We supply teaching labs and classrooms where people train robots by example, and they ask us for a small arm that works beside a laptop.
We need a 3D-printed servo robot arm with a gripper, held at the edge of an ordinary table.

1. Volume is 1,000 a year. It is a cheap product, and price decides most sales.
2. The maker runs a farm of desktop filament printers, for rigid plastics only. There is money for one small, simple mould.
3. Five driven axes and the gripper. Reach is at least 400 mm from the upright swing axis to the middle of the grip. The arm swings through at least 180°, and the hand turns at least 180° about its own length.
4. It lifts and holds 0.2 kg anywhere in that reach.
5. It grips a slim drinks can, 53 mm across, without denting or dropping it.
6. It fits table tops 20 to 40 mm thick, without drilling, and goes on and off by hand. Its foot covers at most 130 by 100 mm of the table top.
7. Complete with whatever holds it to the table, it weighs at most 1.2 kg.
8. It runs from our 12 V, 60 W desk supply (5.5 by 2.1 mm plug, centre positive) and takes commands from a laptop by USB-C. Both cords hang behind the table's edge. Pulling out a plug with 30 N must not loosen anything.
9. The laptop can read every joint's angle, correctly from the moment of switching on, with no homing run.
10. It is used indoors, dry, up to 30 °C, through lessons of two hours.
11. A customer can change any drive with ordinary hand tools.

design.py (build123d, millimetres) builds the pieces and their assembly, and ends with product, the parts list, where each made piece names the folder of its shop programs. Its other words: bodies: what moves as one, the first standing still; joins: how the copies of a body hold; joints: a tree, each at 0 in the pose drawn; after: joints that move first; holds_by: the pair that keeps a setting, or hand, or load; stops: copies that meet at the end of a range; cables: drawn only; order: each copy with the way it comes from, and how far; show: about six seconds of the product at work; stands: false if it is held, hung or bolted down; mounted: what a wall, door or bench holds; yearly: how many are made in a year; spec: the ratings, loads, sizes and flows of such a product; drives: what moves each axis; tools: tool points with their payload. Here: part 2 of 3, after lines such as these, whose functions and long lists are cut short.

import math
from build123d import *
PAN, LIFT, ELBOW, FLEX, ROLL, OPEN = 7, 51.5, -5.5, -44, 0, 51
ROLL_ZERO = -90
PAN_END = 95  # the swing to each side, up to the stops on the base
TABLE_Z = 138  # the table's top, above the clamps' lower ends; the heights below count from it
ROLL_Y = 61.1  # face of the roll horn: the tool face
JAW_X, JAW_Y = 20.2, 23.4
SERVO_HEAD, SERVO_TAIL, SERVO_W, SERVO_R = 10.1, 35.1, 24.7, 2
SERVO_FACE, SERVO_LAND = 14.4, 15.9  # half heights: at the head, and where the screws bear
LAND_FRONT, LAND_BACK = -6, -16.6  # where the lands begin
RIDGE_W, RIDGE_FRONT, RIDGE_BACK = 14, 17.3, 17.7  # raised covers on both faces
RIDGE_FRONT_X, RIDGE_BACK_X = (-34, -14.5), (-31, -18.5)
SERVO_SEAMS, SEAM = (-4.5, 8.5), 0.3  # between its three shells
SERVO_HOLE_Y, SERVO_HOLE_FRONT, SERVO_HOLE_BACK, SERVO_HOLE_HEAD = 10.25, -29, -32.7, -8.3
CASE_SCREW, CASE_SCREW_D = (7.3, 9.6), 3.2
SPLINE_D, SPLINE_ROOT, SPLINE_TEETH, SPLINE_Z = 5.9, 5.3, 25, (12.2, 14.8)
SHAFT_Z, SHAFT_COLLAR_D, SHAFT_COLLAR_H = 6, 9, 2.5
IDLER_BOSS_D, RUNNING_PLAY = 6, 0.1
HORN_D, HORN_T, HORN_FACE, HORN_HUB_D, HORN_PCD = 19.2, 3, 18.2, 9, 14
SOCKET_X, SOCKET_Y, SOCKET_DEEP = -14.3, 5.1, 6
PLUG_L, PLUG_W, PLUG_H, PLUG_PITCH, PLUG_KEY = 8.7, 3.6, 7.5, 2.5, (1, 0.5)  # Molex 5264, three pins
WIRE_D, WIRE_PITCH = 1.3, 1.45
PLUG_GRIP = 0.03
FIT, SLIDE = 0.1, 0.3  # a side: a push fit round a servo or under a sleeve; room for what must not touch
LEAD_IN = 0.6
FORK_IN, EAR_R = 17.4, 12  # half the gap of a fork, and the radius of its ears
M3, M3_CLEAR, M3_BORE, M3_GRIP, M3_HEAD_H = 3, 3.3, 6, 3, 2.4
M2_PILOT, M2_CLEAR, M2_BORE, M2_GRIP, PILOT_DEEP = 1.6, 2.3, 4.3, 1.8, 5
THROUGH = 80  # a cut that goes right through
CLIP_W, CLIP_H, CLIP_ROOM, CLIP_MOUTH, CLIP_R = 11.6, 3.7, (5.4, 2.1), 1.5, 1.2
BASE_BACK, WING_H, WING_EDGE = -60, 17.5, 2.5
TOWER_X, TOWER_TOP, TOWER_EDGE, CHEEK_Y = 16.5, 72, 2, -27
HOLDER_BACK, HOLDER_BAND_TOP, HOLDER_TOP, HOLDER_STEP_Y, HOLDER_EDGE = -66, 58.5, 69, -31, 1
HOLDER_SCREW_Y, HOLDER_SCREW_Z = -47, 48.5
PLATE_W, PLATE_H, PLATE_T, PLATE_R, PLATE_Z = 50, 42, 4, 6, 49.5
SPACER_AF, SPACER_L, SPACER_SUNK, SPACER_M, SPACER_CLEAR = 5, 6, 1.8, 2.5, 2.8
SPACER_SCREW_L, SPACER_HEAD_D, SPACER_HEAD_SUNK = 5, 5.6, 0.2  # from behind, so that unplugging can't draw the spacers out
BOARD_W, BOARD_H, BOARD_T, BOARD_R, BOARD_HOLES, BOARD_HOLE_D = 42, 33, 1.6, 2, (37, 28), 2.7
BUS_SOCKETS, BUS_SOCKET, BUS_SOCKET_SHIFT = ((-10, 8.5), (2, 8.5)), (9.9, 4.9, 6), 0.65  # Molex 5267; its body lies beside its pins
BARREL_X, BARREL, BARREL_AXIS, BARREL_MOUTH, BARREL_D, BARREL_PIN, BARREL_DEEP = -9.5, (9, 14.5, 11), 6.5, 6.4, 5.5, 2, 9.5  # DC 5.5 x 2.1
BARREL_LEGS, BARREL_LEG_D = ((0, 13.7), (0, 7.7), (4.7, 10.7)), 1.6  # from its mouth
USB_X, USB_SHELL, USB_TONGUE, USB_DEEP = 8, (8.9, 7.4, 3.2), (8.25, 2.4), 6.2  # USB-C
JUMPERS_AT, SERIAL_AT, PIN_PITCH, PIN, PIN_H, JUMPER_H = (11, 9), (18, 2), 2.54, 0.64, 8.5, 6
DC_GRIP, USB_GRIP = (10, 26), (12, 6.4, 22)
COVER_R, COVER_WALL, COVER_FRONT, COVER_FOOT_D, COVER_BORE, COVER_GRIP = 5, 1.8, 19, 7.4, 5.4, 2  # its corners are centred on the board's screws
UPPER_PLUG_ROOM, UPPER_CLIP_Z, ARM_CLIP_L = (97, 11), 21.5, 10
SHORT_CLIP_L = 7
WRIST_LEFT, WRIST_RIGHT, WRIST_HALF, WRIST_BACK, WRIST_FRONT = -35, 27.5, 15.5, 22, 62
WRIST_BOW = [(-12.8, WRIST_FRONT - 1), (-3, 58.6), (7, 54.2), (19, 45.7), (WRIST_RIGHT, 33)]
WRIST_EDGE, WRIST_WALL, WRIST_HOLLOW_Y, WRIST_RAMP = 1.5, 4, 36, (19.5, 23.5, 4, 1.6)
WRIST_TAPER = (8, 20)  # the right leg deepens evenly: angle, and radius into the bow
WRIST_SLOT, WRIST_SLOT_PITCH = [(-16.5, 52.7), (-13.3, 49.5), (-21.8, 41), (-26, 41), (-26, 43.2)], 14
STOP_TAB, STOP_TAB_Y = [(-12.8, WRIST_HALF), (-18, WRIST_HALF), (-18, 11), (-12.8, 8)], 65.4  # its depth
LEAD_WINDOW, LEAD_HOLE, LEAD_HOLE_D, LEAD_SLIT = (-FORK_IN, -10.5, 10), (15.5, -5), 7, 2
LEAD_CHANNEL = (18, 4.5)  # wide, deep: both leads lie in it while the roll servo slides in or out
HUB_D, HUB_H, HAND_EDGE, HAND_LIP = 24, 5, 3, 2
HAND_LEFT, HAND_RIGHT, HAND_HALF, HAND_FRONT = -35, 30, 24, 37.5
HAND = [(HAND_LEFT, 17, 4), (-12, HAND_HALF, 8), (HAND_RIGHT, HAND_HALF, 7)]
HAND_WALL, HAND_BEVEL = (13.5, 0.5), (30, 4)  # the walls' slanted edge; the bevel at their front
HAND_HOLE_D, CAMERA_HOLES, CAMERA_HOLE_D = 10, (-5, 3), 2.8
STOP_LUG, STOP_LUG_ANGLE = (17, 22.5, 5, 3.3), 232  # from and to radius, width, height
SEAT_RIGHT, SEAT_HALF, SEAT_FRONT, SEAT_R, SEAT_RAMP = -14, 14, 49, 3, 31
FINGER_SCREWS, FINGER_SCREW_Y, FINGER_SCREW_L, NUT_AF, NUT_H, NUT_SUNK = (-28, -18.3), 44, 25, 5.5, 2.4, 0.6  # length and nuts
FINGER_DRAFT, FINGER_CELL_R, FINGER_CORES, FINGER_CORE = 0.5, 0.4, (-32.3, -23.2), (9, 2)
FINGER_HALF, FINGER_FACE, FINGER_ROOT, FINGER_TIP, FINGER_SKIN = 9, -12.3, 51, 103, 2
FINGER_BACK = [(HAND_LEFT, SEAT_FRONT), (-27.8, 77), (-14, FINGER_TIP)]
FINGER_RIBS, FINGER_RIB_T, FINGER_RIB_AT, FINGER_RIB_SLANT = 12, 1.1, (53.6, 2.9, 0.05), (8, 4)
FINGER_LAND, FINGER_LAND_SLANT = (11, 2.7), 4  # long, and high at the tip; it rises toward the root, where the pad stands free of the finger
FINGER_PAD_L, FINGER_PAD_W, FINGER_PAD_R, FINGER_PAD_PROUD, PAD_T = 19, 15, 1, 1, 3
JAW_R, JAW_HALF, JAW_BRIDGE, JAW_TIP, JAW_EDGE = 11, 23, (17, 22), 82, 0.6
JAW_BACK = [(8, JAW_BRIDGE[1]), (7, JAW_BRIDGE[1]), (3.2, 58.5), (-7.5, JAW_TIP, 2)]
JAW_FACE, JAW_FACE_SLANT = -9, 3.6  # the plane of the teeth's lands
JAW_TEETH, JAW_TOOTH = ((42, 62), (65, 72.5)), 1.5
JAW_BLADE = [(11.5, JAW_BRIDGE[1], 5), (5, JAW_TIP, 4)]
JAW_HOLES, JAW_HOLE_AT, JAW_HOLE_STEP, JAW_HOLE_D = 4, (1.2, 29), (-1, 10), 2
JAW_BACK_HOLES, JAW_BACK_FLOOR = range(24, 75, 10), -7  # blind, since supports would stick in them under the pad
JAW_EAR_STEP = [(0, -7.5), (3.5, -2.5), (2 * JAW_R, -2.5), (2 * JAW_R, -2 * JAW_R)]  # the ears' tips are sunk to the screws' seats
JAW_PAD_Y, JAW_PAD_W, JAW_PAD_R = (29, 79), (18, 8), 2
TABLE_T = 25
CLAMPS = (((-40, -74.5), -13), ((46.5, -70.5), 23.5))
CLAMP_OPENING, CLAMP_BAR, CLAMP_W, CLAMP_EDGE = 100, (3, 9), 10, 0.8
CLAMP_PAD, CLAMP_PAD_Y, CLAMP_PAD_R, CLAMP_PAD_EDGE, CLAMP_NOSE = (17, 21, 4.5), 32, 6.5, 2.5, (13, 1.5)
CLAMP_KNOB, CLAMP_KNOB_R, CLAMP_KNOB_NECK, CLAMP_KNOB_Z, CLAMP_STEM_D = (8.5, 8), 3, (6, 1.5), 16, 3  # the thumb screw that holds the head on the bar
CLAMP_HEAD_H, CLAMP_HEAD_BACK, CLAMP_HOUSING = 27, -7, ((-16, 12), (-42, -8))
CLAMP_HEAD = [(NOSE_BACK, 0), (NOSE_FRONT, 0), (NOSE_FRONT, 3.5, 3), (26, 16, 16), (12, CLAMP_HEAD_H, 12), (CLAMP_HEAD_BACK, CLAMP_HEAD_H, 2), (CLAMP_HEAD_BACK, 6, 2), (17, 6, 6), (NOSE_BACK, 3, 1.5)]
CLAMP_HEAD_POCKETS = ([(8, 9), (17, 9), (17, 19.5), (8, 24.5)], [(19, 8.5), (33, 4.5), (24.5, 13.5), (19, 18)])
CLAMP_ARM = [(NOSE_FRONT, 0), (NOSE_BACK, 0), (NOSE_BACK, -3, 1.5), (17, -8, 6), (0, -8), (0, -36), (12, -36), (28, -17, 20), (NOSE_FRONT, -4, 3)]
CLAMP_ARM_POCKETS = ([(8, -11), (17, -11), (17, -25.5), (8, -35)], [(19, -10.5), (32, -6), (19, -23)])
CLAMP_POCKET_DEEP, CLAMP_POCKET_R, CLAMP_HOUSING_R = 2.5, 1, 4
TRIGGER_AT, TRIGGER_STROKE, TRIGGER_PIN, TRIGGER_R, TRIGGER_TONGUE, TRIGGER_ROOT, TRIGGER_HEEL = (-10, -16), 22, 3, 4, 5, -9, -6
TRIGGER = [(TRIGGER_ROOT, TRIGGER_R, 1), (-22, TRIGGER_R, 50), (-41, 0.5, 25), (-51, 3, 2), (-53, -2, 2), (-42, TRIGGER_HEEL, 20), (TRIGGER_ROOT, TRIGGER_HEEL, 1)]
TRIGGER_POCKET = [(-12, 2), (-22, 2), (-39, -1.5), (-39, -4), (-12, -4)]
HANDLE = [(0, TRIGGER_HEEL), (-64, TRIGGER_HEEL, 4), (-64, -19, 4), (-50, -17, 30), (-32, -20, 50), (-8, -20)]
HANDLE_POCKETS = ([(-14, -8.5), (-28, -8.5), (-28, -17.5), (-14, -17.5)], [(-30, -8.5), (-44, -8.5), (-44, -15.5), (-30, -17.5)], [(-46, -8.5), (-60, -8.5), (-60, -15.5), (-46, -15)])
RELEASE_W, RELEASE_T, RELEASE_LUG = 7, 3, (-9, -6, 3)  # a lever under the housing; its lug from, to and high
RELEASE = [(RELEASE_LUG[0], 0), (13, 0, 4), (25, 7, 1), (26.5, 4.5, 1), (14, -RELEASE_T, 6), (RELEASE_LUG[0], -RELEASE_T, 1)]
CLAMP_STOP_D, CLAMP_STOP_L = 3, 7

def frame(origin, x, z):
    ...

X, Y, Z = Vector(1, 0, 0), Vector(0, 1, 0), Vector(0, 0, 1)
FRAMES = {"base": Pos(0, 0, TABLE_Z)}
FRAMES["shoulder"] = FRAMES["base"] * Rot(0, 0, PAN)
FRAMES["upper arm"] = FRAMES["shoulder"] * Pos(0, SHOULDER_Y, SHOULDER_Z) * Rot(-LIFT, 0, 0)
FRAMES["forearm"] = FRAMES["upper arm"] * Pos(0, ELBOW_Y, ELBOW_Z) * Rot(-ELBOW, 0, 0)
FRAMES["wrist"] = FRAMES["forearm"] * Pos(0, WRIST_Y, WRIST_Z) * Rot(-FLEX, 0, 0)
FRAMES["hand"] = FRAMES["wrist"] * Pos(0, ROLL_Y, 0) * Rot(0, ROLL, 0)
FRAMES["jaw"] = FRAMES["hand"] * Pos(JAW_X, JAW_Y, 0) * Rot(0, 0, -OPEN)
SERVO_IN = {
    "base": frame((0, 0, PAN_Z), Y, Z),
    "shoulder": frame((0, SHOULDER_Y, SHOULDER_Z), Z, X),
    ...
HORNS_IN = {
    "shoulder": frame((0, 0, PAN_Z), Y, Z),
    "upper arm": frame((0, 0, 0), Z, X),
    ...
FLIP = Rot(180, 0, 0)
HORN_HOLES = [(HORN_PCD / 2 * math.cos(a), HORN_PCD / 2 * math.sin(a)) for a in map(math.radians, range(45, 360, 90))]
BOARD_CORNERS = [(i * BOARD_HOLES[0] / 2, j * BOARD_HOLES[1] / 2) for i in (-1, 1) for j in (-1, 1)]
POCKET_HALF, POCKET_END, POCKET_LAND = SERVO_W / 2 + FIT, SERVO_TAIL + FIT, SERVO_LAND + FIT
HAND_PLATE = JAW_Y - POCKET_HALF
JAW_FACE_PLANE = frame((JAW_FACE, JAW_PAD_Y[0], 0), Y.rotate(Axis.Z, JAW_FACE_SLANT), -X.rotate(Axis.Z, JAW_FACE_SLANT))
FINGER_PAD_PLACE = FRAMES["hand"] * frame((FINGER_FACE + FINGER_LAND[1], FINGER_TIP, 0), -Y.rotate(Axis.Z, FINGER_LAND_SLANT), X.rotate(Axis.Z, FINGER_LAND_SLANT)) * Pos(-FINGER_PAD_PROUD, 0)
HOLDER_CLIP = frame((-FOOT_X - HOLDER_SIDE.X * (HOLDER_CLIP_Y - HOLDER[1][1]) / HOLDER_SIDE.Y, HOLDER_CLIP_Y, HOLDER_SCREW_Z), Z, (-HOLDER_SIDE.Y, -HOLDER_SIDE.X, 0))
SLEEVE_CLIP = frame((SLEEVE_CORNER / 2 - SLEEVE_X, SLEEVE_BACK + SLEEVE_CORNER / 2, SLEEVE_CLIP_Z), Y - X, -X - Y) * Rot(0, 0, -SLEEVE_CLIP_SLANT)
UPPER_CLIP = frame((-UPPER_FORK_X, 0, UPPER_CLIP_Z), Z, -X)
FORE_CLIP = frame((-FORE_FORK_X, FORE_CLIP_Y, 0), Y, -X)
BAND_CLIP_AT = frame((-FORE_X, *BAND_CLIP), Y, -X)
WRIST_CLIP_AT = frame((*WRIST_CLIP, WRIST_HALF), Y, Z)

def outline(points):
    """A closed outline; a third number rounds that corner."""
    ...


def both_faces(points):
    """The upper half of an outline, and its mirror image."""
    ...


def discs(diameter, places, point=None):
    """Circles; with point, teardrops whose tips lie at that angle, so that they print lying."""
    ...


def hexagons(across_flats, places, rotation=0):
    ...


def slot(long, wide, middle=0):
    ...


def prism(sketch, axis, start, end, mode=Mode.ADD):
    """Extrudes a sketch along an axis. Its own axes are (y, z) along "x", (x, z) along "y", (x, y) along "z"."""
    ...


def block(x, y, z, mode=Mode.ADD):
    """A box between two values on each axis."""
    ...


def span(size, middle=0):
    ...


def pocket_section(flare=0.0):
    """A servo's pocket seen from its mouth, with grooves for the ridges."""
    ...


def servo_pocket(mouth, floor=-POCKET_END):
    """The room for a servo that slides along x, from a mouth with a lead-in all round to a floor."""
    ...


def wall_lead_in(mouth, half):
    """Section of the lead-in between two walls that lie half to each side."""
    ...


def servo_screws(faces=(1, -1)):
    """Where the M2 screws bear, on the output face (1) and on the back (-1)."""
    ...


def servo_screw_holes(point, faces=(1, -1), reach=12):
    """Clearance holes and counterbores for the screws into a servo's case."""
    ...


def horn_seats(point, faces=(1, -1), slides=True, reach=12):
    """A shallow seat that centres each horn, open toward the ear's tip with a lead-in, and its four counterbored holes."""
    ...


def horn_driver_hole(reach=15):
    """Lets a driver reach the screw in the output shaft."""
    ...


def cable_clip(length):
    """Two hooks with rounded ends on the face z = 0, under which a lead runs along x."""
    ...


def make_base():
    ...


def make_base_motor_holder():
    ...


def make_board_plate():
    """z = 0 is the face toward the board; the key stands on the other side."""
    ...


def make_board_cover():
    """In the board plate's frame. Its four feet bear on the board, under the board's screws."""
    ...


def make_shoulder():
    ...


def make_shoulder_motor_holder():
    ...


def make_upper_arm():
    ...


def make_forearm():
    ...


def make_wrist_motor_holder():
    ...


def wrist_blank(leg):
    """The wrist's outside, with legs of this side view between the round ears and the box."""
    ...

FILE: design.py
def make_wrist():
    pocket_back, pocket_front = span(2 * POCKET_LAND, ROLL_Y - HORN_FACE)
    roof = SERVO_W / 2 + SLIDE  # it is printed on supports, and rough
    slope = math.radians(WRIST_TAPER[0])
    ramp = [(0, EAR_R), (WRIST_RAMP[0], EAR_R, WRIST_RAMP[2]), (WRIST_RAMP[1], WRIST_HALF, WRIST_RAMP[3])]
    taper = [(-EAR_R * math.sin(slope), EAR_R * math.cos(slope)), ((WRIST_HALF * math.cos(slope) - EAR_R) / math.sin(slope), WRIST_HALF, WRIST_TAPER[1])]
    with BuildPart() as wrist:
        for leg, keep in ((ramp, Keep.BOTTOM), (taper, Keep.TOP)):
            add(wrist_blank(leg).split(Plane.YZ.offset(FORK_IN), keep))
        block(span(2 * FORK_IN), (-2 * EAR_R, WRIST_BACK), span(THROUGH), Mode.SUBTRACT)
        add(HORNS_IN["wrist"] * horn_seats(None), mode=Mode.SUBTRACT)
        add(HORNS_IN["wrist"] * horn_driver_hole(), mode=Mode.SUBTRACT)
        # the roll servo goes in from the left, head first; the front is open for its horn
        add(SERVO_IN["wrist"] * servo_pocket(WRIST_LEFT, SERVO_HEAD + FIT), mode=Mode.SUBTRACT)
        block((WRIST_BOW[0][0], WRIST_RIGHT - WRIST_WALL), (WRIST_HOLLOW_Y, WRIST_FRONT), (-POCKET_HALF, roof), Mode.SUBTRACT)
        block((WRIST_LEFT, SERVO_HEAD + FIT), (pocket_back, pocket_front), (0, roof), Mode.SUBTRACT)
        add(SERVO_IN["wrist"] * servo_screw_holes(None, faces=(1,)), mode=Mode.SUBTRACT)
        for step in (0, -WRIST_SLOT_PITCH):
            prism(outline([(x, y + step) for x, y in WRIST_SLOT]), "z", -WRIST_HALF, WRIST_HALF, Mode.SUBTRACT)
        # ways for both leads: a channel from the mouth to a window behind the sockets, and a keyhole through the left leg
        block((WRIST_LEFT, LEAD_WINDOW[0]), (pocket_back - LEAD_CHANNEL[1], pocket_back), span(LEAD_CHANNEL[0]), Mode.SUBTRACT)
        block(LEAD_WINDOW[:2], (WRIST_BACK, pocket_back), span(2 * LEAD_WINDOW[2]), Mode.SUBTRACT)
        prism(discs(LEAD_HOLE_D, [LEAD_HOLE]), "x", WRIST_LEFT, -FORK_IN, Mode.SUBTRACT)
        block((WRIST_LEFT, -FORK_IN), span(LEAD_SLIT, LEAD_HOLE[0]), (-WRIST_HALF, LEAD_HOLE[1]), Mode.SUBTRACT)
        prism(outline(STOP_TAB), "y", WRIST_FRONT, STOP_TAB_Y)
        add(WRIST_CLIP_AT * cable_clip(ARM_CLIP_L))
    return wrist.part


def make_gripper_body():
    screws = [(x, FINGER_SCREW_Y) for x in FINGER_SCREWS]
    lug_from, lug_to, lug_w, lug_h = STOP_LUG
    slant, low_wall = Vector(HAND_WALL[1] - HAND_WALL[0], HAND_FRONT - HAND_PLATE), JAW_X + LAND_BACK
    with BuildPart() as body:
        prism(outline(both_faces(HAND)), "y", HUB_H, HAND_FRONT)
        fillet(body.edges().group_by(Axis.Y)[0], HAND_EDGE)
        # the walls end in a slant that lets the jaw swing, and are bevelled in front
        prism(outline([(HAND_WALL[0], HAND_PLATE), (THROUGH, HAND_PLATE), (THROUGH, HAND_FRONT), (HAND_WALL[1], HAND_FRONT)]), "z", -HAND_HALF, HAND_HALF, Mode.SUBTRACT)
        block((low_wall, HAND_RIGHT), (HAND_PLATE, HAND_FRONT), (-HAND_HALF, 0), Mode.SUBTRACT)
        fillet([e for e in body.edges().filter_by(Plane.XZ).filter_by_position(Axis.Y, *span(FIT, HAND_PLATE)) if e.center().X > HAND_WALL[0] + FIT], HAND_LIP)
        for face in (-1, 1):
            prism(outline([(HAND_BEVEL[0], face * HAND_HALF), (HAND_FRONT, face * HAND_HALF), (HAND_FRONT, face * (HAND_HALF - HAND_BEVEL[1]))]), "x", HAND_LEFT, HAND_RIGHT, Mode.SUBTRACT)
            prism(outline([(SEAT_RAMP - HAND_BEVEL[1], face * HAND_HALF), (HAND_FRONT, face * HAND_HALF), (HAND_FRONT, face * SEAT_HALF)]), "x", HAND_LEFT, sum(FINGER_SCREWS) / 2, Mode.SUBTRACT)
            # two ears take the ribbed finger's root
            prism(outline([(HAND_LEFT, HAND_FRONT), (SEAT_RIGHT, HAND_FRONT), (SEAT_RIGHT, SEAT_FRONT, SEAT_R), (HAND_LEFT, SEAT_FRONT, SEAT_R)]), "z", face * (FINGER_HALF + FIT), face * SEAT_HALF)
        prism(outline(both_faces([(SEAT_FRONT - LEAD_IN, FINGER_HALF + FIT), (SEAT_FRONT, FINGER_HALF + FIT + LEAD_IN)])), "x", HAND_LEFT, SEAT_RIGHT, Mode.SUBTRACT)
        prism(discs(M3_CLEAR, screws), "z", -SEAT_HALF, SEAT_HALF, Mode.SUBTRACT)
        prism(discs(M3_BORE, screws), "z", FINGER_SCREW_L - SEAT_HALF, SEAT_HALF, Mode.SUBTRACT)
        prism(hexagons(NUT_AF + 2 * FIT, screws), "z", -SEAT_HALF, NUT_SUNK + NUT_H - SEAT_HALF, Mode.SUBTRACT)
        # the hub on the roll horn, and the lug that meets the wrist's tab
        prism(discs(HUB_D, [(0, 0)]), "y", FORK_IN - HORN_FACE, HUB_H)
        prism(Rot(0, 0, STOP_LUG_ANGLE) * outline(both_faces([(lug_from, lug_w / 2), (lug_to, lug_w / 2)])), "y", HUB_H - lug_h, HUB_H + HAND_EDGE)
        add(HORNS_IN["hand"] * horn_seats(0, faces=(1,), slides=False), mode=Mode.SUBTRACT)
        add(HORNS_IN["hand"] * horn_driver_hole(), mode=Mode.SUBTRACT)
        # the jaw servo's pocket, open to the right and to the front, with a lead-in along each wall's edge
        extrude(SERVO_IN["hand"] * Plane.YZ.offset(-POCKET_END).location * pocket_section(), THROUGH, dir=X, mode=Mode.SUBTRACT)
        block((JAW_X - POCKET_END, HAND_RIGHT), (JAW_Y, HAND_FRONT), span(2 * POCKET_LAND), Mode.SUBTRACT)
        extrude(Plane.XZ.offset(-HAND_PLATE) * wall_lead_in(HAND_WALL[0], POCKET_LAND), slant.length, dir=slant.normalized(), mode=Mode.SUBTRACT)
        prism(outline([(low_wall - LEAD_IN, -POCKET_LAND), (low_wall, -POCKET_LAND), (low_wall, -POCKET_LAND - LEAD_IN)]), "y", HAND_PLATE, HAND_FRONT, Mode.SUBTRACT)
        add(SERVO_IN["hand"] * servo_screw_holes(0), mode=Mode.SUBTRACT)
        prism(discs(CAMERA_HOLE_D, [(x, JAW_Y) for x in CAMERA_HOLES]), "z", SERVO_LAND, HAND_HALF, Mode.SUBTRACT)
        prism(discs(HAND_HOLE_D, [(JAW_Y, 0)]), "x", HAND_LEFT, JAW_X - POCKET_END, Mode.SUBTRACT)
    return body.part


def make_ribbed_finger():
    """Two soft skins joined by slanted ribs, with a land for the pad. Under the jaw's 15 to 20 N its face gives about 9, and its tip curls round the work."""
    (first, pitch, growth), (long, high) = FINGER_RIB_AT, FINGER_LAND
    with BuildPart() as finger:
        with BuildSketch(mode=Mode.PRIVATE) as side:
            with BuildLine():
                Polyline(FINGER_BACK[0], (HAND_LEFT, HAND_FRONT), (FINGER_FACE, HAND_FRONT), (FINGER_FACE, FINGER_TIP), FINGER_BACK[-1])
                ThreePointArc(*FINGER_BACK[::-1])
            make_face()
        with BuildSketch(mode=Mode.PRIVATE) as whole:
            add(side.sketch)
            add(outline([(FINGER_FACE, FINGER_TIP), (FINGER_FACE, FINGER_TIP - long), (FINGER_FACE + high + long * math.tan(math.radians(FINGER_LAND_SLANT)), FINGER_TIP - long), (FINGER_FACE + high, FINGER_TIP)]))
        extrude(whole.sketch, FINGER_HALF, dir=Z, taper=FINGER_DRAFT)
        with BuildSketch(mode=Mode.PRIVATE) as cells:
            add(side.sketch)
            offset(amount=-FINGER_SKIN)
            add(outline([(HAND_LEFT, FINGER_ROOT), (FINGER_FACE, FINGER_ROOT), (FINGER_FACE, FINGER_TIP), (HAND_LEFT, FINGER_TIP)]), mode=Mode.INTERSECT)
            for k in range(FINGER_RIBS):
                with Locations((FINGER_FACE - FINGER_SKIN, first + pitch * k + growth * k * k)):
                    Rectangle(THROUGH, FINGER_RIB_T, rotation=-FINGER_RIB_SLANT[0] - FINGER_RIB_SLANT[1] * k, mode=Mode.SUBTRACT)
            fillet(cells.vertices(), FINGER_CELL_R)
            # the root: two screw holes, and a cored slot beside each
            add(discs(M3_CLEAR, [(x, FINGER_SCREW_Y) for x in FINGER_SCREWS]))
            with Locations(*[(x, FINGER_SCREW_Y) for x in FINGER_CORES]):
                SlotOverall(*FINGER_CORE, rotation=90)
        extrude(cells.sketch, FINGER_HALF, dir=Z, taper=-FINGER_DRAFT, mode=Mode.SUBTRACT)
        mirror(about=Plane.XY)
    return finger.part


def make_moving_jaw():
    face = lambda y: JAW_FACE - (y - JAW_PAD_Y[0]) * math.tan(math.radians(JAW_FACE_SLANT))
    holes = [(JAW_HOLE_AT[0] + k * JAW_HOLE_STEP[0], JAW_HOLE_AT[1] + k * JAW_HOLE_STEP[1]) for k in range(JAW_HOLES)]
    last_land = JAW_TEETH[-1][1]  # from here to the tip the face is level, and lies on the printer's bed
    with BuildPart() as jaw:
        with BuildSketch():
            Circle(JAW_R)
            add(outline([(JAW_R, 0), *JAW_BACK, (face(last_land), JAW_TIP), (face(last_land), last_land), (face(JAW_BRIDGE[1]), JAW_BRIDGE[1]), (-JAW_R, JAW_BRIDGE[1]), (-JAW_R, 0)]))
        extrude(amount=JAW_HALF, both=True)
        chamfer([e for e in jaw.edges().filter_by(Plane.XY) if e.center().Y < JAW_BRIDGE[1]], JAW_EDGE)
        # seen from its face: a fork, and a blade that tapers to a round tip
        plan = [(JAW_HALF, -2 * JAW_R), (JAW_HALF, JAW_BRIDGE[1] - FIT, 2), (JAW_BLADE[0][0], JAW_BRIDGE[1] - FIT, JAW_BLADE[0][2]), JAW_BLADE[1]]
        prism(outline(both_faces([(y, z, *r) for z, y, *r in plan])), "x", -2 * JAW_R, 2 * JAW_R, Mode.INTERSECT)
        prism(outline(both_faces([(-2 * JAW_R, FORK_IN), (JAW_BRIDGE[0], FORK_IN, 2)])), "x", -2 * JAW_R, 2 * JAW_R, Mode.SUBTRACT)
        for start, end in JAW_TEETH:
            prism(outline([(face(start), start), (face(end) + JAW_TOOTH, end), (face(end), end)]), "z", -JAW_HALF, JAW_HALF, Mode.SUBTRACT)
        prism(discs(JAW_HOLE_D, holes), "z", -JAW_HALF, JAW_HALF, Mode.SUBTRACT)
        prism(discs(JAW_HOLE_D, [(y, 0) for y in JAW_BACK_HOLES]), "x", JAW_BACK_FLOOR, 2 * JAW_R, Mode.SUBTRACT)
        for side in (-1, 1):
            prism(outline(JAW_EAR_STEP + [(-x, y) for x, y in JAW_EAR_STEP[:0:-1]]), "z", side * (HORN_FACE + M3_GRIP), side * JAW_HALF, Mode.SUBTRACT)
        add(HORNS_IN["jaw"] * horn_seats(None), mode=Mode.SUBTRACT)
        add(HORNS_IN["jaw"] * horn_driver_hole(), mode=Mode.SUBTRACT)
    return jaw.part


# ---- Pads, cut from foam sheet
def make_finger_pad():
    """A flat slab; x = 0 is its end at the finger's tip."""
    with BuildPart() as pad:
        with BuildSketch():
            RectangleRounded(FINGER_PAD_L, FINGER_PAD_W, FINGER_PAD_R, align=(Align.MIN, Align.CENTER))
        extrude(amount=PAD_T)
    return pad.part


def make_jaw_pad():
    with BuildPart() as pad:
        prism(outline(both_faces([(0, JAW_PAD_W[0] / 2, JAW_PAD_R), (JAW_PAD_Y[1] - JAW_PAD_Y[0], JAW_PAD_W[1] / 2, JAW_PAD_R)])), "z", 0, PAD_T)
    return pad.part


# ---- Bus adapter and the connectors on it, each in its own frame
def make_bus_adapter():
    with BuildPart() as board:
        with BuildSketch():
            RectangleRounded(BOARD_W, BOARD_H, BOARD_R)
            with Locations(*BOARD_CORNERS):
                Circle(BOARD_HOLE_D / 2, mode=Mode.SUBTRACT)
            with Locations(*[(BARREL_X + x, y - BOARD_H / 2) for x, y in BARREL_LEGS]):
                Circle(BARREL_LEG_D / 2, mode=Mode.SUBTRACT)
        extrude(amount=BOARD_T)
    return board.part


def plug_section(play=0.0):
    """A Molex 5264 housing: pins along y, and two keys on one side."""
    with BuildSketch() as section:
        Rectangle(PLUG_W - PLUG_KEY[1] + 2 * play, PLUG_L + 2 * play)
        with Locations(*[(PLUG_W / 2 - PLUG_KEY[1] / 2, side * PLUG_PITCH) for side in (-1, 1)]):
            Rectangle(PLUG_KEY[1] + 2 * play, PLUG_KEY[0] + 2 * play)
    return section.sketch


def make_bus_plug():
    with BuildPart() as plug:
        prism(plug_section(), "z", 0, PLUG_H)
        prism(discs(WIRE_D + 2 * FIT, [(0, k * PLUG_PITCH) for k in (-1, 0, 1)]), "z", PLUG_H - 1, PLUG_H, Mode.SUBTRACT)
    return plug.part


def make_bus_socket():
    long, wide, high = BUS_SOCKET
    with BuildPart() as socket:
        block(span(wide), span(long), (0, high))
        prism(plug_section(-PLUG_GRIP / 2), "z", 1, high, Mode.SUBTRACT)
    return socket.part


def make_barrel_socket():
    """Its mouth is at y = 0."""
    wide, long, high = BARREL
    with BuildPart() as socket:
        block(span(wide), (0, long), (0, BARREL_AXIS))
        block(span(wide), (0, long / 4), (0, high))
        prism(discs(wide - 1, [(0, BARREL_AXIS)]), "y", 0, long)
        prism(discs(BARREL_MOUTH, [(0, BARREL_AXIS)]), "y", 0, BARREL_DEEP, Mode.SUBTRACT)
        prism(discs(BARREL_PIN, [(0, BARREL_AXIS)]), "y", 1, BARREL_DEEP)
    return socket.part


def make_supply_plug():
    with BuildPart() as plug:
        prism(discs(BARREL_D, [(0, 0)]), "y", 0, BARREL_DEEP)
        prism(discs(BARREL_PIN - PLUG_GRIP, [(0, 0)]), "y", 0, BARREL_DEEP, Mode.SUBTRACT)
        prism(discs(DC_GRIP[0], [(0, 0)]), "y", 0, -DC_GRIP[1])
        chamfer(plug.edges().group_by(Axis.Y)[0], 8, 2.5, reference=plug.faces().filter_by(GeomType.CYLINDER).sort_by(SortBy.AREA)[-1])
    return plug.part


def make_usb_socket():
    """Its mouth is at y = 0."""
    wide, long, high = USB_SHELL
    with BuildPart() as socket:
        prism(slot(wide, high, high / 2), "y", 0, long)
        prism(slot(*[size - PLUG_GRIP for size in USB_TONGUE], high / 2), "y", 0, USB_DEEP, Mode.SUBTRACT)
    return socket.part


def make_usb_plug():
    with BuildPart() as plug:
        prism(slot(*USB_GRIP[:2]), "y", -LEAD_IN, -USB_GRIP[2])
        chamfer(plug.edges().group_by(Axis.Y)[0], 1)
        prism(slot(*USB_TONGUE), "y", -LEAD_IN, USB_DEEP)
    return plug.part


def pin_header(columns):
    with BuildPart() as header:
        block(span(columns * PIN_PITCH), span(3 * PIN_PITCH), (0, PIN_PITCH))
        with GridLocations(PIN_PITCH, PIN_PITCH, columns, 3):
            Box(PIN, PIN, PIN_H, align=(Align.CENTER, Align.CENTER, Align.MIN))
    return header.part


def make_jumper_header():
    return pin_header(2)


def make_serial_header():
    return pin_header(1)


def make_jumper():
    with BuildPart() as jumper:
        block(span(PIN_PITCH - FIT), span(2 * PIN_PITCH - FIT), (0, JUMPER_H))
        with GridLocations(0, PIN_PITCH, 1, 2):
            Box(PIN - PLUG_GRIP, PIN - PLUG_GRIP, 2 * JUMPER_H, mode=Mode.SUBTRACT)
    return jumper.part


# ---- Bus servo and its horns
def spline():
    """The output's 25 teeth."""
    turn = math.pi / SPLINE_TEETH
    return outline([((SPLINE_ROOT if k % 2 else SPLINE_D) / 2 * math.cos(k * turn), (SPLINE_ROOT if k % 2 else SPLINE_D) / 2 * math.sin(k * turn)) for k in range(2 * SPLINE_TEETH)])


def servo_outline(inset=0.0):
    return outline(both_faces([(-SERVO_TAIL + inset, SERVO_W / 2 - inset, SERVO_R - inset), (SERVO_HEAD - inset, SERVO_W / 2 - inset, SERVO_R - inset)]))


def socket_places():
    return [Pos(SOCKET_X, side * SOCKET_Y, SOCKET_DEEP - SERVO_FACE) * Rot(0, 180, 0) for side in (-1, 1)]


def make_servo_case():
    """Bought whole: it holds the motor, the 1:345 spur gears, two ball bearings, the magnetic encoder and the driver."""
    sides = (-SERVO_HOLE_Y, SERVO_HOLE_Y)
    with BuildPart() as case:
        prism(servo_outline(), "z", -SERVO_LAND, SERVO_LAND)
        block((LAND_FRONT, SERVO_HEAD), span(SERVO_W), (SERVO_FACE, SERVO_LAND), Mode.SUBTRACT)
        prism(discs(HORN_D + 1, [(0, 0)]), "z", SERVO_FACE, SERVO_LAND, Mode.SUBTRACT)
        block((LAND_BACK, SERVO_HEAD), span(SERVO_W), (-SERVO_LAND, -SERVO_FACE), Mode.SUBTRACT)
        block(RIDGE_FRONT_X, span(RIDGE_W), (SERVO_LAND, RIDGE_FRONT))
        block(RIDGE_BACK_X, span(RIDGE_W), (-RIDGE_BACK, -SERVO_LAND))
        prism(discs(IDLER_BOSS_D, [(0, 0)]), "z", -RIDGE_BACK, -SERVO_FACE)
        for z in SERVO_SEAMS:
            prism(servo_outline() - servo_outline(SEAM), "z", *span(SEAM, z), Mode.SUBTRACT)
        # the output's bore, and the recess for the horn's hub
        prism(discs(HORN_HUB_D + 1, [(0, 0)]), "z", SPLINE_Z[0] - 3 * FIT, SERVO_FACE, Mode.SUBTRACT)
        prism(discs(SPLINE_D + RUNNING_PLAY, [(0, 0)]), "z", SHAFT_Z, SERVO_FACE, Mode.SUBTRACT)
        prism(discs(SHAFT_COLLAR_D + RUNNING_PLAY, [(0, 0)]), "z", *span(SHAFT_COLLAR_H + RUNNING_PLAY, SHAFT_Z + SHAFT_COLLAR_H / 2), Mode.SUBTRACT)
        for place in socket_places():
            extrude(place * plug_section(-PLUG_GRIP / 2), SOCKET_DEEP + 1, mode=Mode.SUBTRACT)
        prism(discs(M2_PILOT, [(x, y) for x in (SERVO_HOLE_FRONT, SERVO_HOLE_HEAD) for y in sides]), "z", SERVO_LAND - PILOT_DEEP, SERVO_LAND, Mode.SUBTRACT)
        prism(discs(M2_PILOT, [(x, y) for x in (SERVO_HOLE_BACK, SERVO_HOLE_HEAD) for y in sides]), "z", -SERVO_LAND, PILOT_DEEP - SERVO_LAND, Mode.SUBTRACT)
        for face in (-1, 1):
            prism(discs(CASE_SCREW_D, [(CASE_SCREW[0], side * CASE_SCREW[1]) for side in (-1, 1)]), "z", face * SERVO_FACE, face * (SERVO_FACE - 1), Mode.SUBTRACT)
    return case.part


def make_servo_output():
    with BuildPart() as shaft:
        prism(discs(SHAFT_COLLAR_D, [(0, 0)]), "z", SHAFT_Z, SHAFT_Z + SHAFT_COLLAR_H)
        prism(discs(SPLINE_D, [(0, 0)]), "z", SHAFT_Z, SPLINE_Z[0])
        prism(spline(), "z", *SPLINE_Z)
        prism(discs(M3, [(0, 0)]), "z", SHAFT_Z + 2, SPLINE_Z[1], Mode.SUBTRACT)
    return shaft.part


def horn(hub_end):
    with BuildPart() as disc:
        prism(discs(HORN_D, [(0, 0)]), "z", HORN_FACE - HORN_T, HORN_FACE)
        chamfer(disc.edges().filter_by(GeomType.CIRCLE), LEAD_IN / 2)
        prism(discs(HORN_HUB_D, [(0, 0)]), "z", hub_end, HORN_FACE)
        prism(discs(M3, HORN_HOLES), "z", HORN_FACE - HORN_T, HORN_FACE, Mode.SUBTRACT)
    return disc.part


def make_output_horn():
    with BuildPart() as disc:
        add(horn(SPLINE_Z[0]))
        prism(spline(), "z", *SPLINE_Z, Mode.SUBTRACT)
        prism(discs(M3_CLEAR, [(0, 0)]), "z", SPLINE_Z[1], HORN_FACE, Mode.SUBTRACT)
        prism(discs(M3_BORE, [(0, 0)]), "z", HORN_FACE - M3_HEAD_H, HORN_FACE, Mode.SUBTRACT)
    return disc.part


def make_idler_horn():
    with BuildPart() as disc:
        add(horn(SERVO_FACE + RUNNING_PLAY))
        prism(discs(IDLER_BOSS_D + RUNNING_PLAY, [(0, 0)]), "z", SERVO_FACE, HORN_FACE, Mode.SUBTRACT)
    return disc.part


# ---- Standard parts
def pan_screw(d, length, head_d, head_h, tip_d, tip_l):
    """Pan head with a cross recess; it bears on z = 0."""
    with BuildPart() as screw:
        with BuildSketch(Plane.XZ):
            with BuildLine():
                Polyline((0.29 * head_d, head_h), (0, head_h), (0, -length), (tip_d / 2, -length), (d / 2, tip_l - length), (d / 2, 0), (head_d / 2, 0), (head_d / 2, 0.45 * head_h))
                TangentArc((head_d / 2, 0.45 * head_h), (0.29 * head_d, head_h), tangent=(0, 1))
            make_face()
        revolve(axis=Axis.Z)
        for wide, long in ((0.22 * d, d), (d, 0.22 * d)):
            block(span(wide), span(long), (0.4 * head_h, 2 * head_h), Mode.SUBTRACT)
    return screw.part


def make_horn_screw():
    return pan_screw(M3, 6, 5.6, M3_HEAD_H, 2.3, 0.36)  # ISO 7045 M3 x 6


def make_case_screw():
    return pan_screw(2, 6, 3.8, 1.66, 0.4, 1.6)  # tapping screw 2 x 6


def make_board_screw():
    return pan_screw(SPACER_M, 6, 5, 2.1, 1.9, 0.3)  # ISO 7045 M2.5 x 6


def make_spacer_screw():
    radius, head = SPACER_M / 2, SPACER_HEAD_D / 2
    with BuildPart() as screw:  # ISO 10642 M2.5 x 5
        with BuildSketch(Plane.XZ):
            add(outline([(0, 0), (0, -SPACER_SCREW_L), (radius - 0.25, -SPACER_SCREW_L), (radius, 0.25 - SPACER_SCREW_L), (radius, radius - head), (head, 0)]))
        revolve(axis=Axis.Z)
        prism(hexagons(1.5, [(0, 0)]), "z", -1.1, 0, Mode.SUBTRACT)
    return screw.part


def make_finger_screw():
    with BuildPart() as screw:  # ISO 4762 M3 x 25
        prism(discs(5.5, [(0, 0)]), "z", 0, M3)
        prism(discs(M3, [(0, 0)]), "z", -FINGER_SCREW_L, 0)
        chamfer(screw.edges().group_by(Axis.Z)[0] + screw.edges().group_by(Axis.Z)[-1], LEAD_IN / 2)
        prism(hexagons(2.5, [(0, 0)]), "z", M3 / 2, M3, Mode.SUBTRACT)
    return screw.part


def make_finger_nut():
    with BuildPart() as nut:  # ISO 4032 M3
        prism(hexagons(NUT_AF, [(0, 0)]), "z", 0, NUT_H)
        prism(discs(M3, [(0, 0)]), "z", 0, NUT_H, Mode.SUBTRACT)
    return nut.part


def make_spacer():
    with BuildPart() as spacer:
        prism(hexagons(SPACER_AF, [(0, 0)], 30), "z", 0, SPACER_L)
        prism(discs(SPACER_M, [(0, 0)]), "z", 0, SPACER_L, Mode.SUBTRACT)
    return spacer.part


# ---- Bar clamp
CLAMP_UPPER, CLAMP_LOWER = WING_H + CLAMP_PAD[2] - CLAMP_NOSE[1], -TABLE_T - CLAMP_PAD[2] + CLAMP_NOSE[1]
CLAMP_TRAVEL = CLAMP_OPENING - WING_H - TABLE_T
RELEASE_Z = CLAMP_LOWER + CLAMP_HOUSING[1][0]
CLAMP_STOP_Z = RELEASE_Z - RELEASE_T - CLAMP_TRAVEL - CLAMP_STOP_D / 2


def clamp_moulding(side, pockets):
    """A side view as thick as the clamp, with rounded edges, and pockets between ribs in both faces."""
    with BuildPart() as moulding:
        prism(side, "x", *span(CLAMP_W))
        fillet(moulding.edges().group_by(Axis.X)[0] + moulding.edges().group_by(Axis.X)[-1], CLAMP_EDGE)
        for face in (-1, 1):
            for pocket in pockets:
                prism(pocket, "x", face * CLAMP_W / 2, face * (CLAMP_W / 2 - CLAMP_POCKET_DEEP), Mode.SUBTRACT)
    return moulding.part


def clamp_pocket(points):
    return outline([(*p, CLAMP_POCKET_R) for p in points])


def bar_way(play):
    with BuildPart() as way:
        block(span(CLAMP_BAR[0] + 2 * play), span(CLAMP_BAR[1] + 2 * play), span(2 * THROUGH))
    return way.part


def make_clamp_bar():
    """Flat steel, with a hole for the thumb screw and a stop pin at its lower end; z = 0 is the table's top."""
    with BuildPart() as bar:
        block(span(CLAMP_BAR[0]), span(CLAMP_BAR[1]), (-TABLE_Z, CLAMP_UPPER + CLAMP_HEAD_H))
        prism(discs(CLAMP_STEM_D + 2 * FIT, [(0, CLAMP_UPPER + CLAMP_KNOB_Z)]), "x", *span(CLAMP_W), Mode.SUBTRACT)
        prism(discs(CLAMP_STOP_D, [(0, CLAMP_STOP_Z)]), "x", *span(CLAMP_STOP_L))
    return bar.part


def make_clamp_head():
    """The fixed jaw, flush with the bar's end."""
    with BuildPart() as head:
        add(clamp_moulding(outline(CLAMP_HEAD), [clamp_pocket(p) for p in CLAMP_HEAD_POCKETS]))
        add(bar_way(-PLUG_GRIP / 2), mode=Mode.SUBTRACT)
        prism(discs(CLAMP_STEM_D - PLUG_GRIP, [(0, CLAMP_KNOB_Z)]), "x", *span(CLAMP_W), Mode.SUBTRACT)
    return head.part


def make_clamp_knob():
    """It bears on x = 0, and its stem passes through head and bar."""
    (diameter, long), (neck_d, neck_l) = CLAMP_KNOB, CLAMP_KNOB_NECK
    with BuildPart() as knob:
        prism(discs(diameter, [(0, 0)]), "x", -neck_l, -neck_l - long)
        fillet(knob.edges().filter_by(GeomType.CIRCLE), CLAMP_KNOB_R)
        prism(discs(neck_d, [(0, 0)]), "x", 0, -long / 2)
        prism(discs(CLAMP_STEM_D, [(0, 0)]), "x", 0, CLAMP_W)
    return knob.part

def make_clamp_jaw():
    """The sliding jaw, its housing and the fixed handle. The drive plate, the locking plate and their springs lie inside."""
    ((back, front), (bottom, top)), (pin_y, pin_z) = CLAMP_HOUSING, TRIGGER_AT
    raked = Pos(TRIGGER_AT) * Rot(0, 0, TRIGGER_STROKE)
    with BuildSketch() as side:
        add(outline([(y, z, CLAMP_HOUSING_R) for y, z in ((back, bottom), (front, bottom), (front, top), (back, top))]))
        add(outline(CLAMP_ARM))
        add(raked * outline(HANDLE))
    with BuildPart() as jaw:
        add(clamp_moulding(side.sketch, [*map(clamp_pocket, CLAMP_ARM_POCKETS), *[raked * clamp_pocket(p) for p in HANDLE_POCKETS]]))
        add(bar_way(FIT), mode=Mode.SUBTRACT)
        # a slot for the trigger's tongue, whose roof stops it when it is let go, and holes for its pin
        block(span(TRIGGER_TONGUE + 2 * FIT), (back, pin_y + TRIGGER_R + SLIDE), (pin_z - 2 * TRIGGER_R, pin_z + TRIGGER_R), Mode.SUBTRACT)
        prism(discs(TRIGGER_PIN + RUNNING_PLAY, [TRIGGER_AT]), "x", *span(CLAMP_W), Mode.SUBTRACT)
        block(span(RELEASE_W - PLUG_GRIP), RELEASE_LUG[:2], (bottom, bottom + RELEASE_LUG[2]), Mode.SUBTRACT)
    return jaw.part


def make_clamp_trigger():
    """It swings about x; each squeeze draws the bar on."""
    with BuildPart() as trigger:
        add(clamp_moulding(outline(TRIGGER), [clamp_pocket(TRIGGER_POCKET)]))
        prism(discs(2 * TRIGGER_R, [(0, 0)]), "x", *span(TRIGGER_TONGUE))
        block(span(TRIGGER_TONGUE), (TRIGGER_ROOT - TRIGGER_R / 2, 0), span(2 * TRIGGER_R))
        prism(discs(TRIGGER_PIN, [(0, 0)]), "x", *span(CLAMP_W))
    return trigger.part


def make_clamp_release():
    """z = 0 lies on the housing's underside."""
    with BuildPart() as lever:
        prism(outline(RELEASE), "x", *span(RELEASE_W))
        block(span(RELEASE_W), RELEASE_LUG[:2], (0, RELEASE_LUG[2]))
        add(bar_way(FIT), mode=Mode.SUBTRACT)
    return lever.part


def make_clamp_pad():
    with BuildPart() as pad:
        with BuildSketch():
            RectangleRounded(*CLAMP_PAD[:2], CLAMP_PAD_R)
        extrude(amount=CLAMP_PAD[2])
        chamfer(pad.edges().group_by(Axis.Z)[-1], CLAMP_PAD_EDGE)
        block(span(CLAMP_W - PLUG_GRIP), span(CLAMP_NOSE[0] - PLUG_GRIP), (CLAMP_PAD[2] - CLAMP_NOSE[1], CLAMP_PAD[2]), Mode.SUBTRACT)
    return pad.part


# ---- Places of the copies
SERVOS = [FRAMES[link] * place for link, place in SERVO_IN.items()]
HORNS = [FRAMES[link] * place for link, place in HORNS_IN.items()]
FORKED = [0, 1, 2, 3, 5]  # the joints that have an idler horn
HORN_SCREWS = [(k, HORNS[k] * turn * Pos(x, y, HORN_FACE + M3_GRIP)) for k in range(6) for turn in ((Location(), FLIP) if k in FORKED else (Location(),)) for x, y in HORN_HOLES]
CASE_SCREWS = [(k, SERVOS[k] * place) for k in range(6) for place in servo_screws((1, -1) if k in FORKED else (1,))]
HOLDER_SCREWS = [FRAMES["base"] * frame((side * (TOWER_X + M2_GRIP), HOLDER_SCREW_Y, HOLDER_SCREW_Z), Z, side * X) for side in (-1, 1)]
PLATE = FRAMES["base"] * frame((0, HOLDER_BACK - PLATE_T, PLATE_Z), X, -Y)
BOARD = PLATE * Pos(0, 0, SPACER_L - SPACER_SUNK)
BOARD_TOP = BOARD * Pos(0, 0, BOARD_T)
BOARD_SOCKETS = [BOARD_TOP * Pos(*at) * Pos(0, BUS_SOCKET_SHIFT) * Rot(0, 0, -90) for at in BUS_SOCKETS]
BARREL_SOCKET, USB_SOCKET = (BOARD_TOP * Pos(x, -BOARD_H / 2) for x in (BARREL_X, USB_X))
SUPPLY_PLUG, USB_PLUG = BARREL_SOCKET * Pos(0, 0, BARREL_AXIS), USB_SOCKET * Pos(0, 0, USB_SHELL[2] / 2)
# Plugs in the order of the bus: the board, then in and out of each servo
SOCKET_IN = (0, 1, 0, 0, 1, 0)
PLUGS = [(0, BOARD_SOCKETS[0] * Pos(0, 0, 1))] + [(k, SERVOS[k] * socket_places()[n]) for k in range(6) for n in (SOCKET_IN[k], 1 - SOCKET_IN[k])][:-1]
CLAMP_PLACES = [FRAMES["base"] * Pos(*at) * Rot(0, 0, angle) for at, angle in CLAMPS]
TRIGGER_PLACES = [place * Pos(0, *TRIGGER_AT) * Pos(0, 0, CLAMP_LOWER) for place in CLAMP_PLACES]
FINGER_SCREW_PLACES = [FRAMES["hand"] * Pos(x, FINGER_SCREW_Y, FINGER_SCREW_L - SEAT_HALF) for x in FINGER_SCREWS]

if __name__ == "__main__":
    case, output, output_horn, idler_horn = make_servo_case(), make_servo_output(), make_output_horn(), make_idler_horn()
    horn_screw, case_screw, board_screw, finger_screw = make_horn_screw(), make_case_screw(), make_board_screw(), make_finger_screw()
    nut, spacer, spacer_screw, plug, socket, jumper = make_finger_nut(), make_spacer(), make_spacer_screw(), make_bus_plug(), make_bus_socket(), make_jumper()
    clamp_bar, clamp_head, clamp_knob, clamp_jaw = make_clamp_bar(), make_clamp_head(), make_clamp_knob(), make_clamp_jaw()
    clamp_trigger, clamp_release, clamp_pad = make_clamp_trigger(), make_clamp_release(), make_clamp_pad()
    assembly = Compound(children=[
        FRAMES["base"] * make_base(),  # Base-1
        FRAMES["base"] * make_base_motor_holder(),  # Base motor holder-1
        PLATE * make_board_plate(),  # Board plate-1
        PLATE * make_board_cover(),  # Board cover-1
        FRAMES["shoulder"] * make_shoulder(),  # Shoulder-1
        FRAMES["shoulder"] * make_shoulder_motor_holder(),  # Shoulder motor holder-1
        FRAMES["upper arm"] * make_upper_arm(),  # Upper arm-1
        FRAMES["forearm"] * make_forearm(),  # Forearm-1
        FRAMES["forearm"] * make_wrist_motor_holder(),  # Wrist motor holder-1
        FRAMES["wrist"] * make_wrist(),  # Wrist-1
        FRAMES["hand"] * make_gripper_body(),  # Gripper body-1
        FRAMES["hand"] * make_ribbed_finger(),  # Ribbed finger-1
        FINGER_PAD_PLACE * make_finger_pad(),  # Finger pad-1
        FRAMES["jaw"] * make_moving_jaw(),  # Moving jaw-1
        FRAMES["jaw"] * JAW_FACE_PLANE * make_jaw_pad(),  # Jaw pad-1
        *[place * case for place in SERVOS],  # Servo case
        *[place * output for place in HORNS],  # Servo output
        *[place * output_horn for place in HORNS],  # Output horn
        *[HORNS[k] * FLIP * idler_horn for k in FORKED],  # Idler horn
        *[place * Pos(0, 0, HORN_FACE - M3_HEAD_H) * horn_screw for place in HORNS],  # Shaft screw
        *[place * horn_screw for _, place in HORN_SCREWS],  # Horn screw
        *[place * case_screw for _, place in CASE_SCREWS],  # Case screw
        *[place * case_screw for place in HOLDER_SCREWS],  # Holder screw
        FINGER_SCREW_PLACES[0] * finger_screw,  # Black finger screw-1
        FINGER_SCREW_PLACES[1] * finger_screw,  # Finger screw-1
        *[place * Pos(0, 0, NUT_SUNK - FINGER_SCREW_L) * nut for place in FINGER_SCREW_PLACES],  # Finger nut
        *[PLATE * Pos(x, y, -SPACER_SUNK) * spacer for x, y in BOARD_CORNERS],  # Spacer
        *[PLATE * Pos(x, y, SPACER_HEAD_SUNK - PLATE_T) * FLIP * spacer_screw for x, y in BOARD_CORNERS],  # Spacer screw
        BOARD * make_bus_adapter(),  # Bus adapter-1
        *[BOARD_TOP * Pos(x, y, COVER_GRIP) * board_screw for x, y in BOARD_CORNERS],  # Board screw
        *[place * socket for place in BOARD_SOCKETS],  # Bus socket
        BARREL_SOCKET * make_barrel_socket(),  # Barrel socket-1
        USB_SOCKET * make_usb_socket(),  # USB socket-1
        BOARD_TOP * Pos(*JUMPERS_AT) * make_jumper_header(),  # Jumper header-1
        BOARD_TOP * Pos(*SERIAL_AT) * make_serial_header(),  # Serial header-1
        *[BOARD_TOP * Pos(*JUMPERS_AT) * Pos(side * PIN_PITCH / 2, PIN_PITCH / 2, PIN_PITCH) * jumper for side in (-1, 1)],  # Jumper
        *[place * plug for _, place in PLUGS],  # Bus plug
        SUPPLY_PLUG * make_supply_plug(),  # Supply plug-1
        USB_PLUG * make_usb_plug(),  # USB plug-1
        *[place * clamp_bar for place in CLAMP_PLACES],  # Clamp bar
        *[place * Pos(0, 0, CLAMP_UPPER) * clamp_head for place in CLAMP_PLACES],  # Clamp head
        *[place * Pos(-CLAMP_W / 2, 0, CLAMP_UPPER + CLAMP_KNOB_Z) * clamp_knob for place in CLAMP_PLACES],  # Clamp knob
        *[place * Pos(0, 0, CLAMP_LOWER) * clamp_jaw for place in CLAMP_PLACES],  # Clamp jaw
        *[place * clamp_trigger for place in TRIGGER_PLACES],  # Clamp trigger
        *[place * Pos(0, CLAMP_PAD_Y, z) * turn * clamp_pad for place in CLAMP_PLACES for z, turn in ((WING_H, Location()), (-TABLE_T, FLIP))],  # Clamp pad
        *[place * Pos(0, 0, RELEASE_Z) * clamp_release for place in CLAMP_PLACES],  # Clamp release
    ])


# ---- Leads
LINKS = list(FRAMES)


def turned(place, way):
    return (place * Pos(way)).position - place.position


def clipped(link, clip, length, side):
    """A lead's two stations under a clip; side turns the ribbon over."""
    return [(link, (clip * Pos(x, 0, CLIP_ROOM[1] / 2)).position, side * turned(clip, Y), turned(clip, X)) for x in span(length + 1)]


def lead(number, stations):
    """The three wires of one lead, from plug to plug. A station is a link, a point, the way across the ribbon and, if it matters, the heading."""
    (first, start), (last, end) = PLUGS[2 * number], PLUGS[2 * number + 1]
    way = [(LINKS[first], (start * Pos(0, 0, PLUG_H - 1)).position, turned(start, Y), turned(start, Z), PLUG_PITCH)]
    way += [(link, (FRAMES[link] * Pos(at)).position, turned(FRAMES[link], across), turned(FRAMES[link], ahead[0]) if ahead else None, WIRE_PITCH) for link, at, across, *ahead in stations]
    way += [(LINKS[last], (end * Pos(0, 0, PLUG_H - 1)).position, turned(end, Y), turned(end, -Z), PLUG_PITCH)]
    wires = [{"d": WIRE_D, "finish": f"{colour} plastic", "through": []} for colour in ("black", "red", "white")]
    for k, (link, at, across, ahead, pitch) in enumerate(way):
        ahead = (ahead or (way[k + 1][1] - at).normalized() + (at - way[k - 1][1]).normalized()).normalized()
        across = (across - ahead * across.dot(ahead)).normalized()
        for n, wire in enumerate(wires):
            wire["through"].append([link, list(at + across * (n - 1) * pitch), list(ahead)])
    return wires


def cord(plug, length, d, finish, points):
    """A cord that leaves its plug downward and hangs behind the table's edge."""
    return {"d": d, "finish": finish, "through": [["base", list((plug * Pos(0, -length)).position), [0, 0, -1]], *[["base", list((FRAMES["base"] * Pos(*at)).position), ahead] for at, ahead in points]]}


# The second lead lies in the foot's groove and on the holder's bevel, the last one inside the wrist's fork: no link closes on them.
LEADS = [
    [("base", (-14, -91, 58.5), X - Y), ("base", (-22.5, -93, 58), -Y), ("base", (-30, -87.5, 56), -X - Y), ("base", (-32.5, -78, 50.5), -X), ("base", (-29.5, -73, 39), -X - Y),
     ("base", (-23, -71, 26), -Y), ("base", (-9, -69, 23), -Y), ("base", (2, -59, 23), -X, Y), ("base", (3.8, -22, 23.4), -X, Y)],
    [("base", (-6.4, -18.6, 24.8), -2 * X - Z), ("base", (-10.5, -24.7, 24.2), -2 * X - Y), ("base", (-17.3, -26.9, 29.8), -X - Y - Z), ("base", (-21.1, -26, 35.6), -Y), *clipped("base", HOLDER_CLIP, ARM_CLIP_L, -1),
     ("base", (-21.3, -30.5, 61.5), -X - 2 * Y), ("base", (-21, -33, 67), -X - Y), ("base", (-19.8, -37, 76.5), -X - Y), ("shoulder", (-6, -20, 89), Z - X), ("shoulder", (-5, -3, 92), Z), ("shoulder", (-12, 6.5, 91.5), Z),
     *clipped("shoulder", SLEEVE_CLIP, SHORT_CLIP_L, -1), ("shoulder", (-40.5, 25.5, 94.5), Z - Y), ("shoulder", (-42, 28, 103.5), -Y), ("shoulder", (-29, 27.5, 104.7), -Y, X)],
    [("shoulder", (-27.5, 35.5, 104), -Y, -X), ("upper arm", (-36, 12.5, -11.5), -Z - Y), ("upper arm", (-38.2, 3.8, -14.5), -Z), ("upper arm", (-37.5, -2, -7), -Y), ("upper arm", (-36, -1, 4), -Y),
     *clipped("upper arm", UPPER_CLIP, ARM_CLIP_L, -1), ("upper arm", (-33.3, -1, 56), -Y), ("upper arm", (-27.3, -2, 86), -Y), ("upper arm", (-27.5, 0, 101), Z - Y), ("upper arm", (-28.6, 8.7, 107.3), Z), ("upper arm", (-22.4, 13.7, 107.5), Z, X)],
    [("upper arm", (-21.3, 13, 117.5), Z, -X), ("upper arm", (-26.5, 7.8, 118), Z, -Y), ("upper arm", (-31.3, 3, 117.5), Z, -X), ("upper arm", (-36, 7.8, 116.5), Z, Y), ("upper arm", (-34.5, 14.5, 114.5), Z), ("forearm", (-32, -6, 0), Z),
     *clipped("forearm", FORE_CLIP, ARM_CLIP_L, -1), ("forearm", (-31.3, 39, 0), Z), ("forearm", (-27.3, 58, -0.5), Z), *clipped("forearm", BAND_CLIP_AT, SHORT_CLIP_L, -1), ("forearm", (-25.8, 118, -1.3), Z), ("forearm", (-21.5, 120.8, -0.8), Z)],
    [("forearm", (-24, 120.3, 10), Z, -X), ("wrist", (-33.5, -6.5, 13.5), Z), ("wrist", (-38.5, 4, 14.5), Z - X), ("wrist", (-40.5, 13, 4), Y), ("wrist", (-35, 16, -4.7), Y), ("wrist", (-21, 15, -5), -Z, X)],
    [("wrist", (-9, 18.5, 4), -Z), ("wrist", (6, 19, -2), Y), ("wrist", (13, 19, 6), Y), ("wrist", (5, 17.5, 12), Y), ("wrist", (-5.5, 19, 13), X + Z), ("wrist", (-7, 25, 17.5), X), ("wrist", (1.5, 31.5, 17), X),
     *clipped("wrist", WRIST_CLIP_AT, ARM_CLIP_L, -1), ("wrist", (10, 55, 19), X + Z), ("wrist", (25, 54.5, 18.5), Z), ("wrist", (34, 55, 9), Y), ("wrist", (33, 59, -10), Y),
     ("hand", (24, 3, -28), Y), ("hand", (12, 13.5, -32.5), Y), ("hand", (5.9, 18.3, -24), Y, Z)],
]


# ---- The product
def copies(name, numbers):
    return [f"{name}-{n}" for n in numbers]


def of_joint(name, places, k):
    return copies(name, [n + 1 for n, (joint, _) in enumerate(places) if joint == k])


def put(names, place, way, travel):
    return {"put": [names] if isinstance(names, str) else names, "from": list(turned(place, way)), "travel": travel}


def drive_screws(name, places, k):
    """The screws of joint k, one face after the other."""
    names, spots = of_joint(name, places, k), [place for joint, place in places if joint == k]
    each = len(names) // 2 if k in FORKED else len(names)
    return [put(names[n:n + each], spots[n], Z, 50 if k == 0 else 20) for n in range(0, len(names), each)]


def fit_horn(k):
    return [put(f"Output horn-{k + 1}", HORNS[k], Z, 15), put(f"Shaft screw-{k + 1}", HORNS[k], Z, 15)]


def fit_servo(k):
    """A servo gets its horns and plugs, slides into its pocket, and is screwed fast."""
    steps = [{"put": [f"Servo case-{k + 1}", f"Servo output-{k + 1}"]}, put(of_joint("Bus plug", PLUGS, k)[k == 0:], SERVOS[k], -Z, 15)]
    if k in FORKED:
        steps += [*fit_horn(k), put(f"Idler horn-{FORKED.index(k) + 1}", SERVOS[k], -Z, 15)]
    return [{"group": f"servo {k + 1}", "steps": steps}, put(f"@servo {k + 1}", SERVOS[k], X if k in FORKED else -X, 60), *drive_screws("Case screw", CASE_SCREWS, k)]


def fit_link(name, k):
    return [put(name, HORNS[k], X if k in FORKED else Z, 50), *drive_screws("Horn screw", HORN_SCREWS, k)]


def fit_clamp(n):
    names = [*(f"Clamp {part}-{n}" for part in ("bar", "head", "knob", "jaw", "trigger", "release")), *copies("Clamp pad", (2 * n - 1, 2 * n))]
    return put(names, CLAMP_PLACES[n - 1], -Y, 60)


def tapped(d, pitch, places, start, end):
    return [{"male": False, "d": d, "pitch": pitch, "from": [x, y, start], "to": [x, y, end]} for x, y in places]


def printed(name, finish, material="PETG"):
    return {name: {"folder": name.lower().replace(" ", "_"), "material": material, "finish": finish}}


YELLOW, WHITE, BLACK, GREY, ORANGE = "#f5b000 plastic", "#f1eee8 plastic", "#2b2b2d plastic", "#303036 plastic", "#f24a14 plastic"
SERVO = "Feetech STS3215 serial bus servo 12 V, 1:345, 2.9 N m, with magnetic encoder"
RATED, STALL = 1.0, 2.9  # N m at a servo's horn
CLAMP = f"one-hand bar clamp, {CLAMP_OPENING} mm opening"
SIDES = ("left", "right")
LINK_PIECES = [
    ["Base-1"], ["Shoulder-1", "Shoulder motor holder-1"], ["Upper arm-1"], ["Forearm-1", "Wrist motor holder-1"], ["Wrist-1"],
    ["Gripper body-1", "Ribbed finger-1", "Finger pad-1", "Black finger screw-1", "Finger screw-1", *copies("Finger nut", (1, 2))], ["Moving jaw-1", "Jaw pad-1"],
]
for k in range(6):
    LINK_PIECES[k] += [f"Servo case-{k + 1}", *of_joint("Case screw", CASE_SCREWS, k), *of_joint("Bus plug", PLUGS, k)]
    LINK_PIECES[k + 1] += [f"Servo output-{k + 1}", f"Output horn-{k + 1}", f"Shaft screw-{k + 1}", *of_joint("Horn screw", HORN_SCREWS, k)]
for n, k in enumerate(FORKED):
    LINK_PIECES[k + 1].append(f"Idler horn-{n + 1}")
AXES = [("pan", Z, (-PAN_END, PAN_END), PAN), ("lift", -X, (-100, 100), LIFT), ("elbow", -X, (-104, 90), ELBOW), ("flex", -X, (-95, 95), FLEX), ("roll", Y, (-157, 163), ROLL - ROLL_ZERO), ("grip", -Z, (-10, 100), OPEN)]
ON_BOARD = [*copies("Bus socket", (1, 2)), "Barrel socket-1", "USB socket-1", "Jumper header-1", "Serial header-1"]

product = {
    "name": "Printed five-axis servo arm with gripper",
    "yearly": 1000,
    "pieces": {
        **printed("Base", YELLOW), **printed("Base motor holder", YELLOW), **printed("Board plate", WHITE), **printed("Board cover", WHITE),
        **printed("Shoulder", WHITE), **printed("Shoulder motor holder", YELLOW), **printed("Upper arm", WHITE),
        **printed("Forearm", WHITE), **printed("Wrist motor holder", YELLOW), **printed("Wrist", WHITE),
        **printed("Gripper body", YELLOW), **printed("Moving jaw", BLACK), **printed("Ribbed finger", BLACK, "TPU"),
        "Finger pad": {"folder": "finger_pad", "material": "foam", "finish": "black rubber"},
        "Jaw pad": {"folder": "jaw_pad", "material": "foam", "finish": "black rubber"},
        "Bus adapter": {"folder": "bus_adapter", "material": "FR4", "finish": "black plastic"},
        "Servo case": {"bought": SERVO, "material": "PA6-GF30", "finish": "black plastic", "grams": 52},
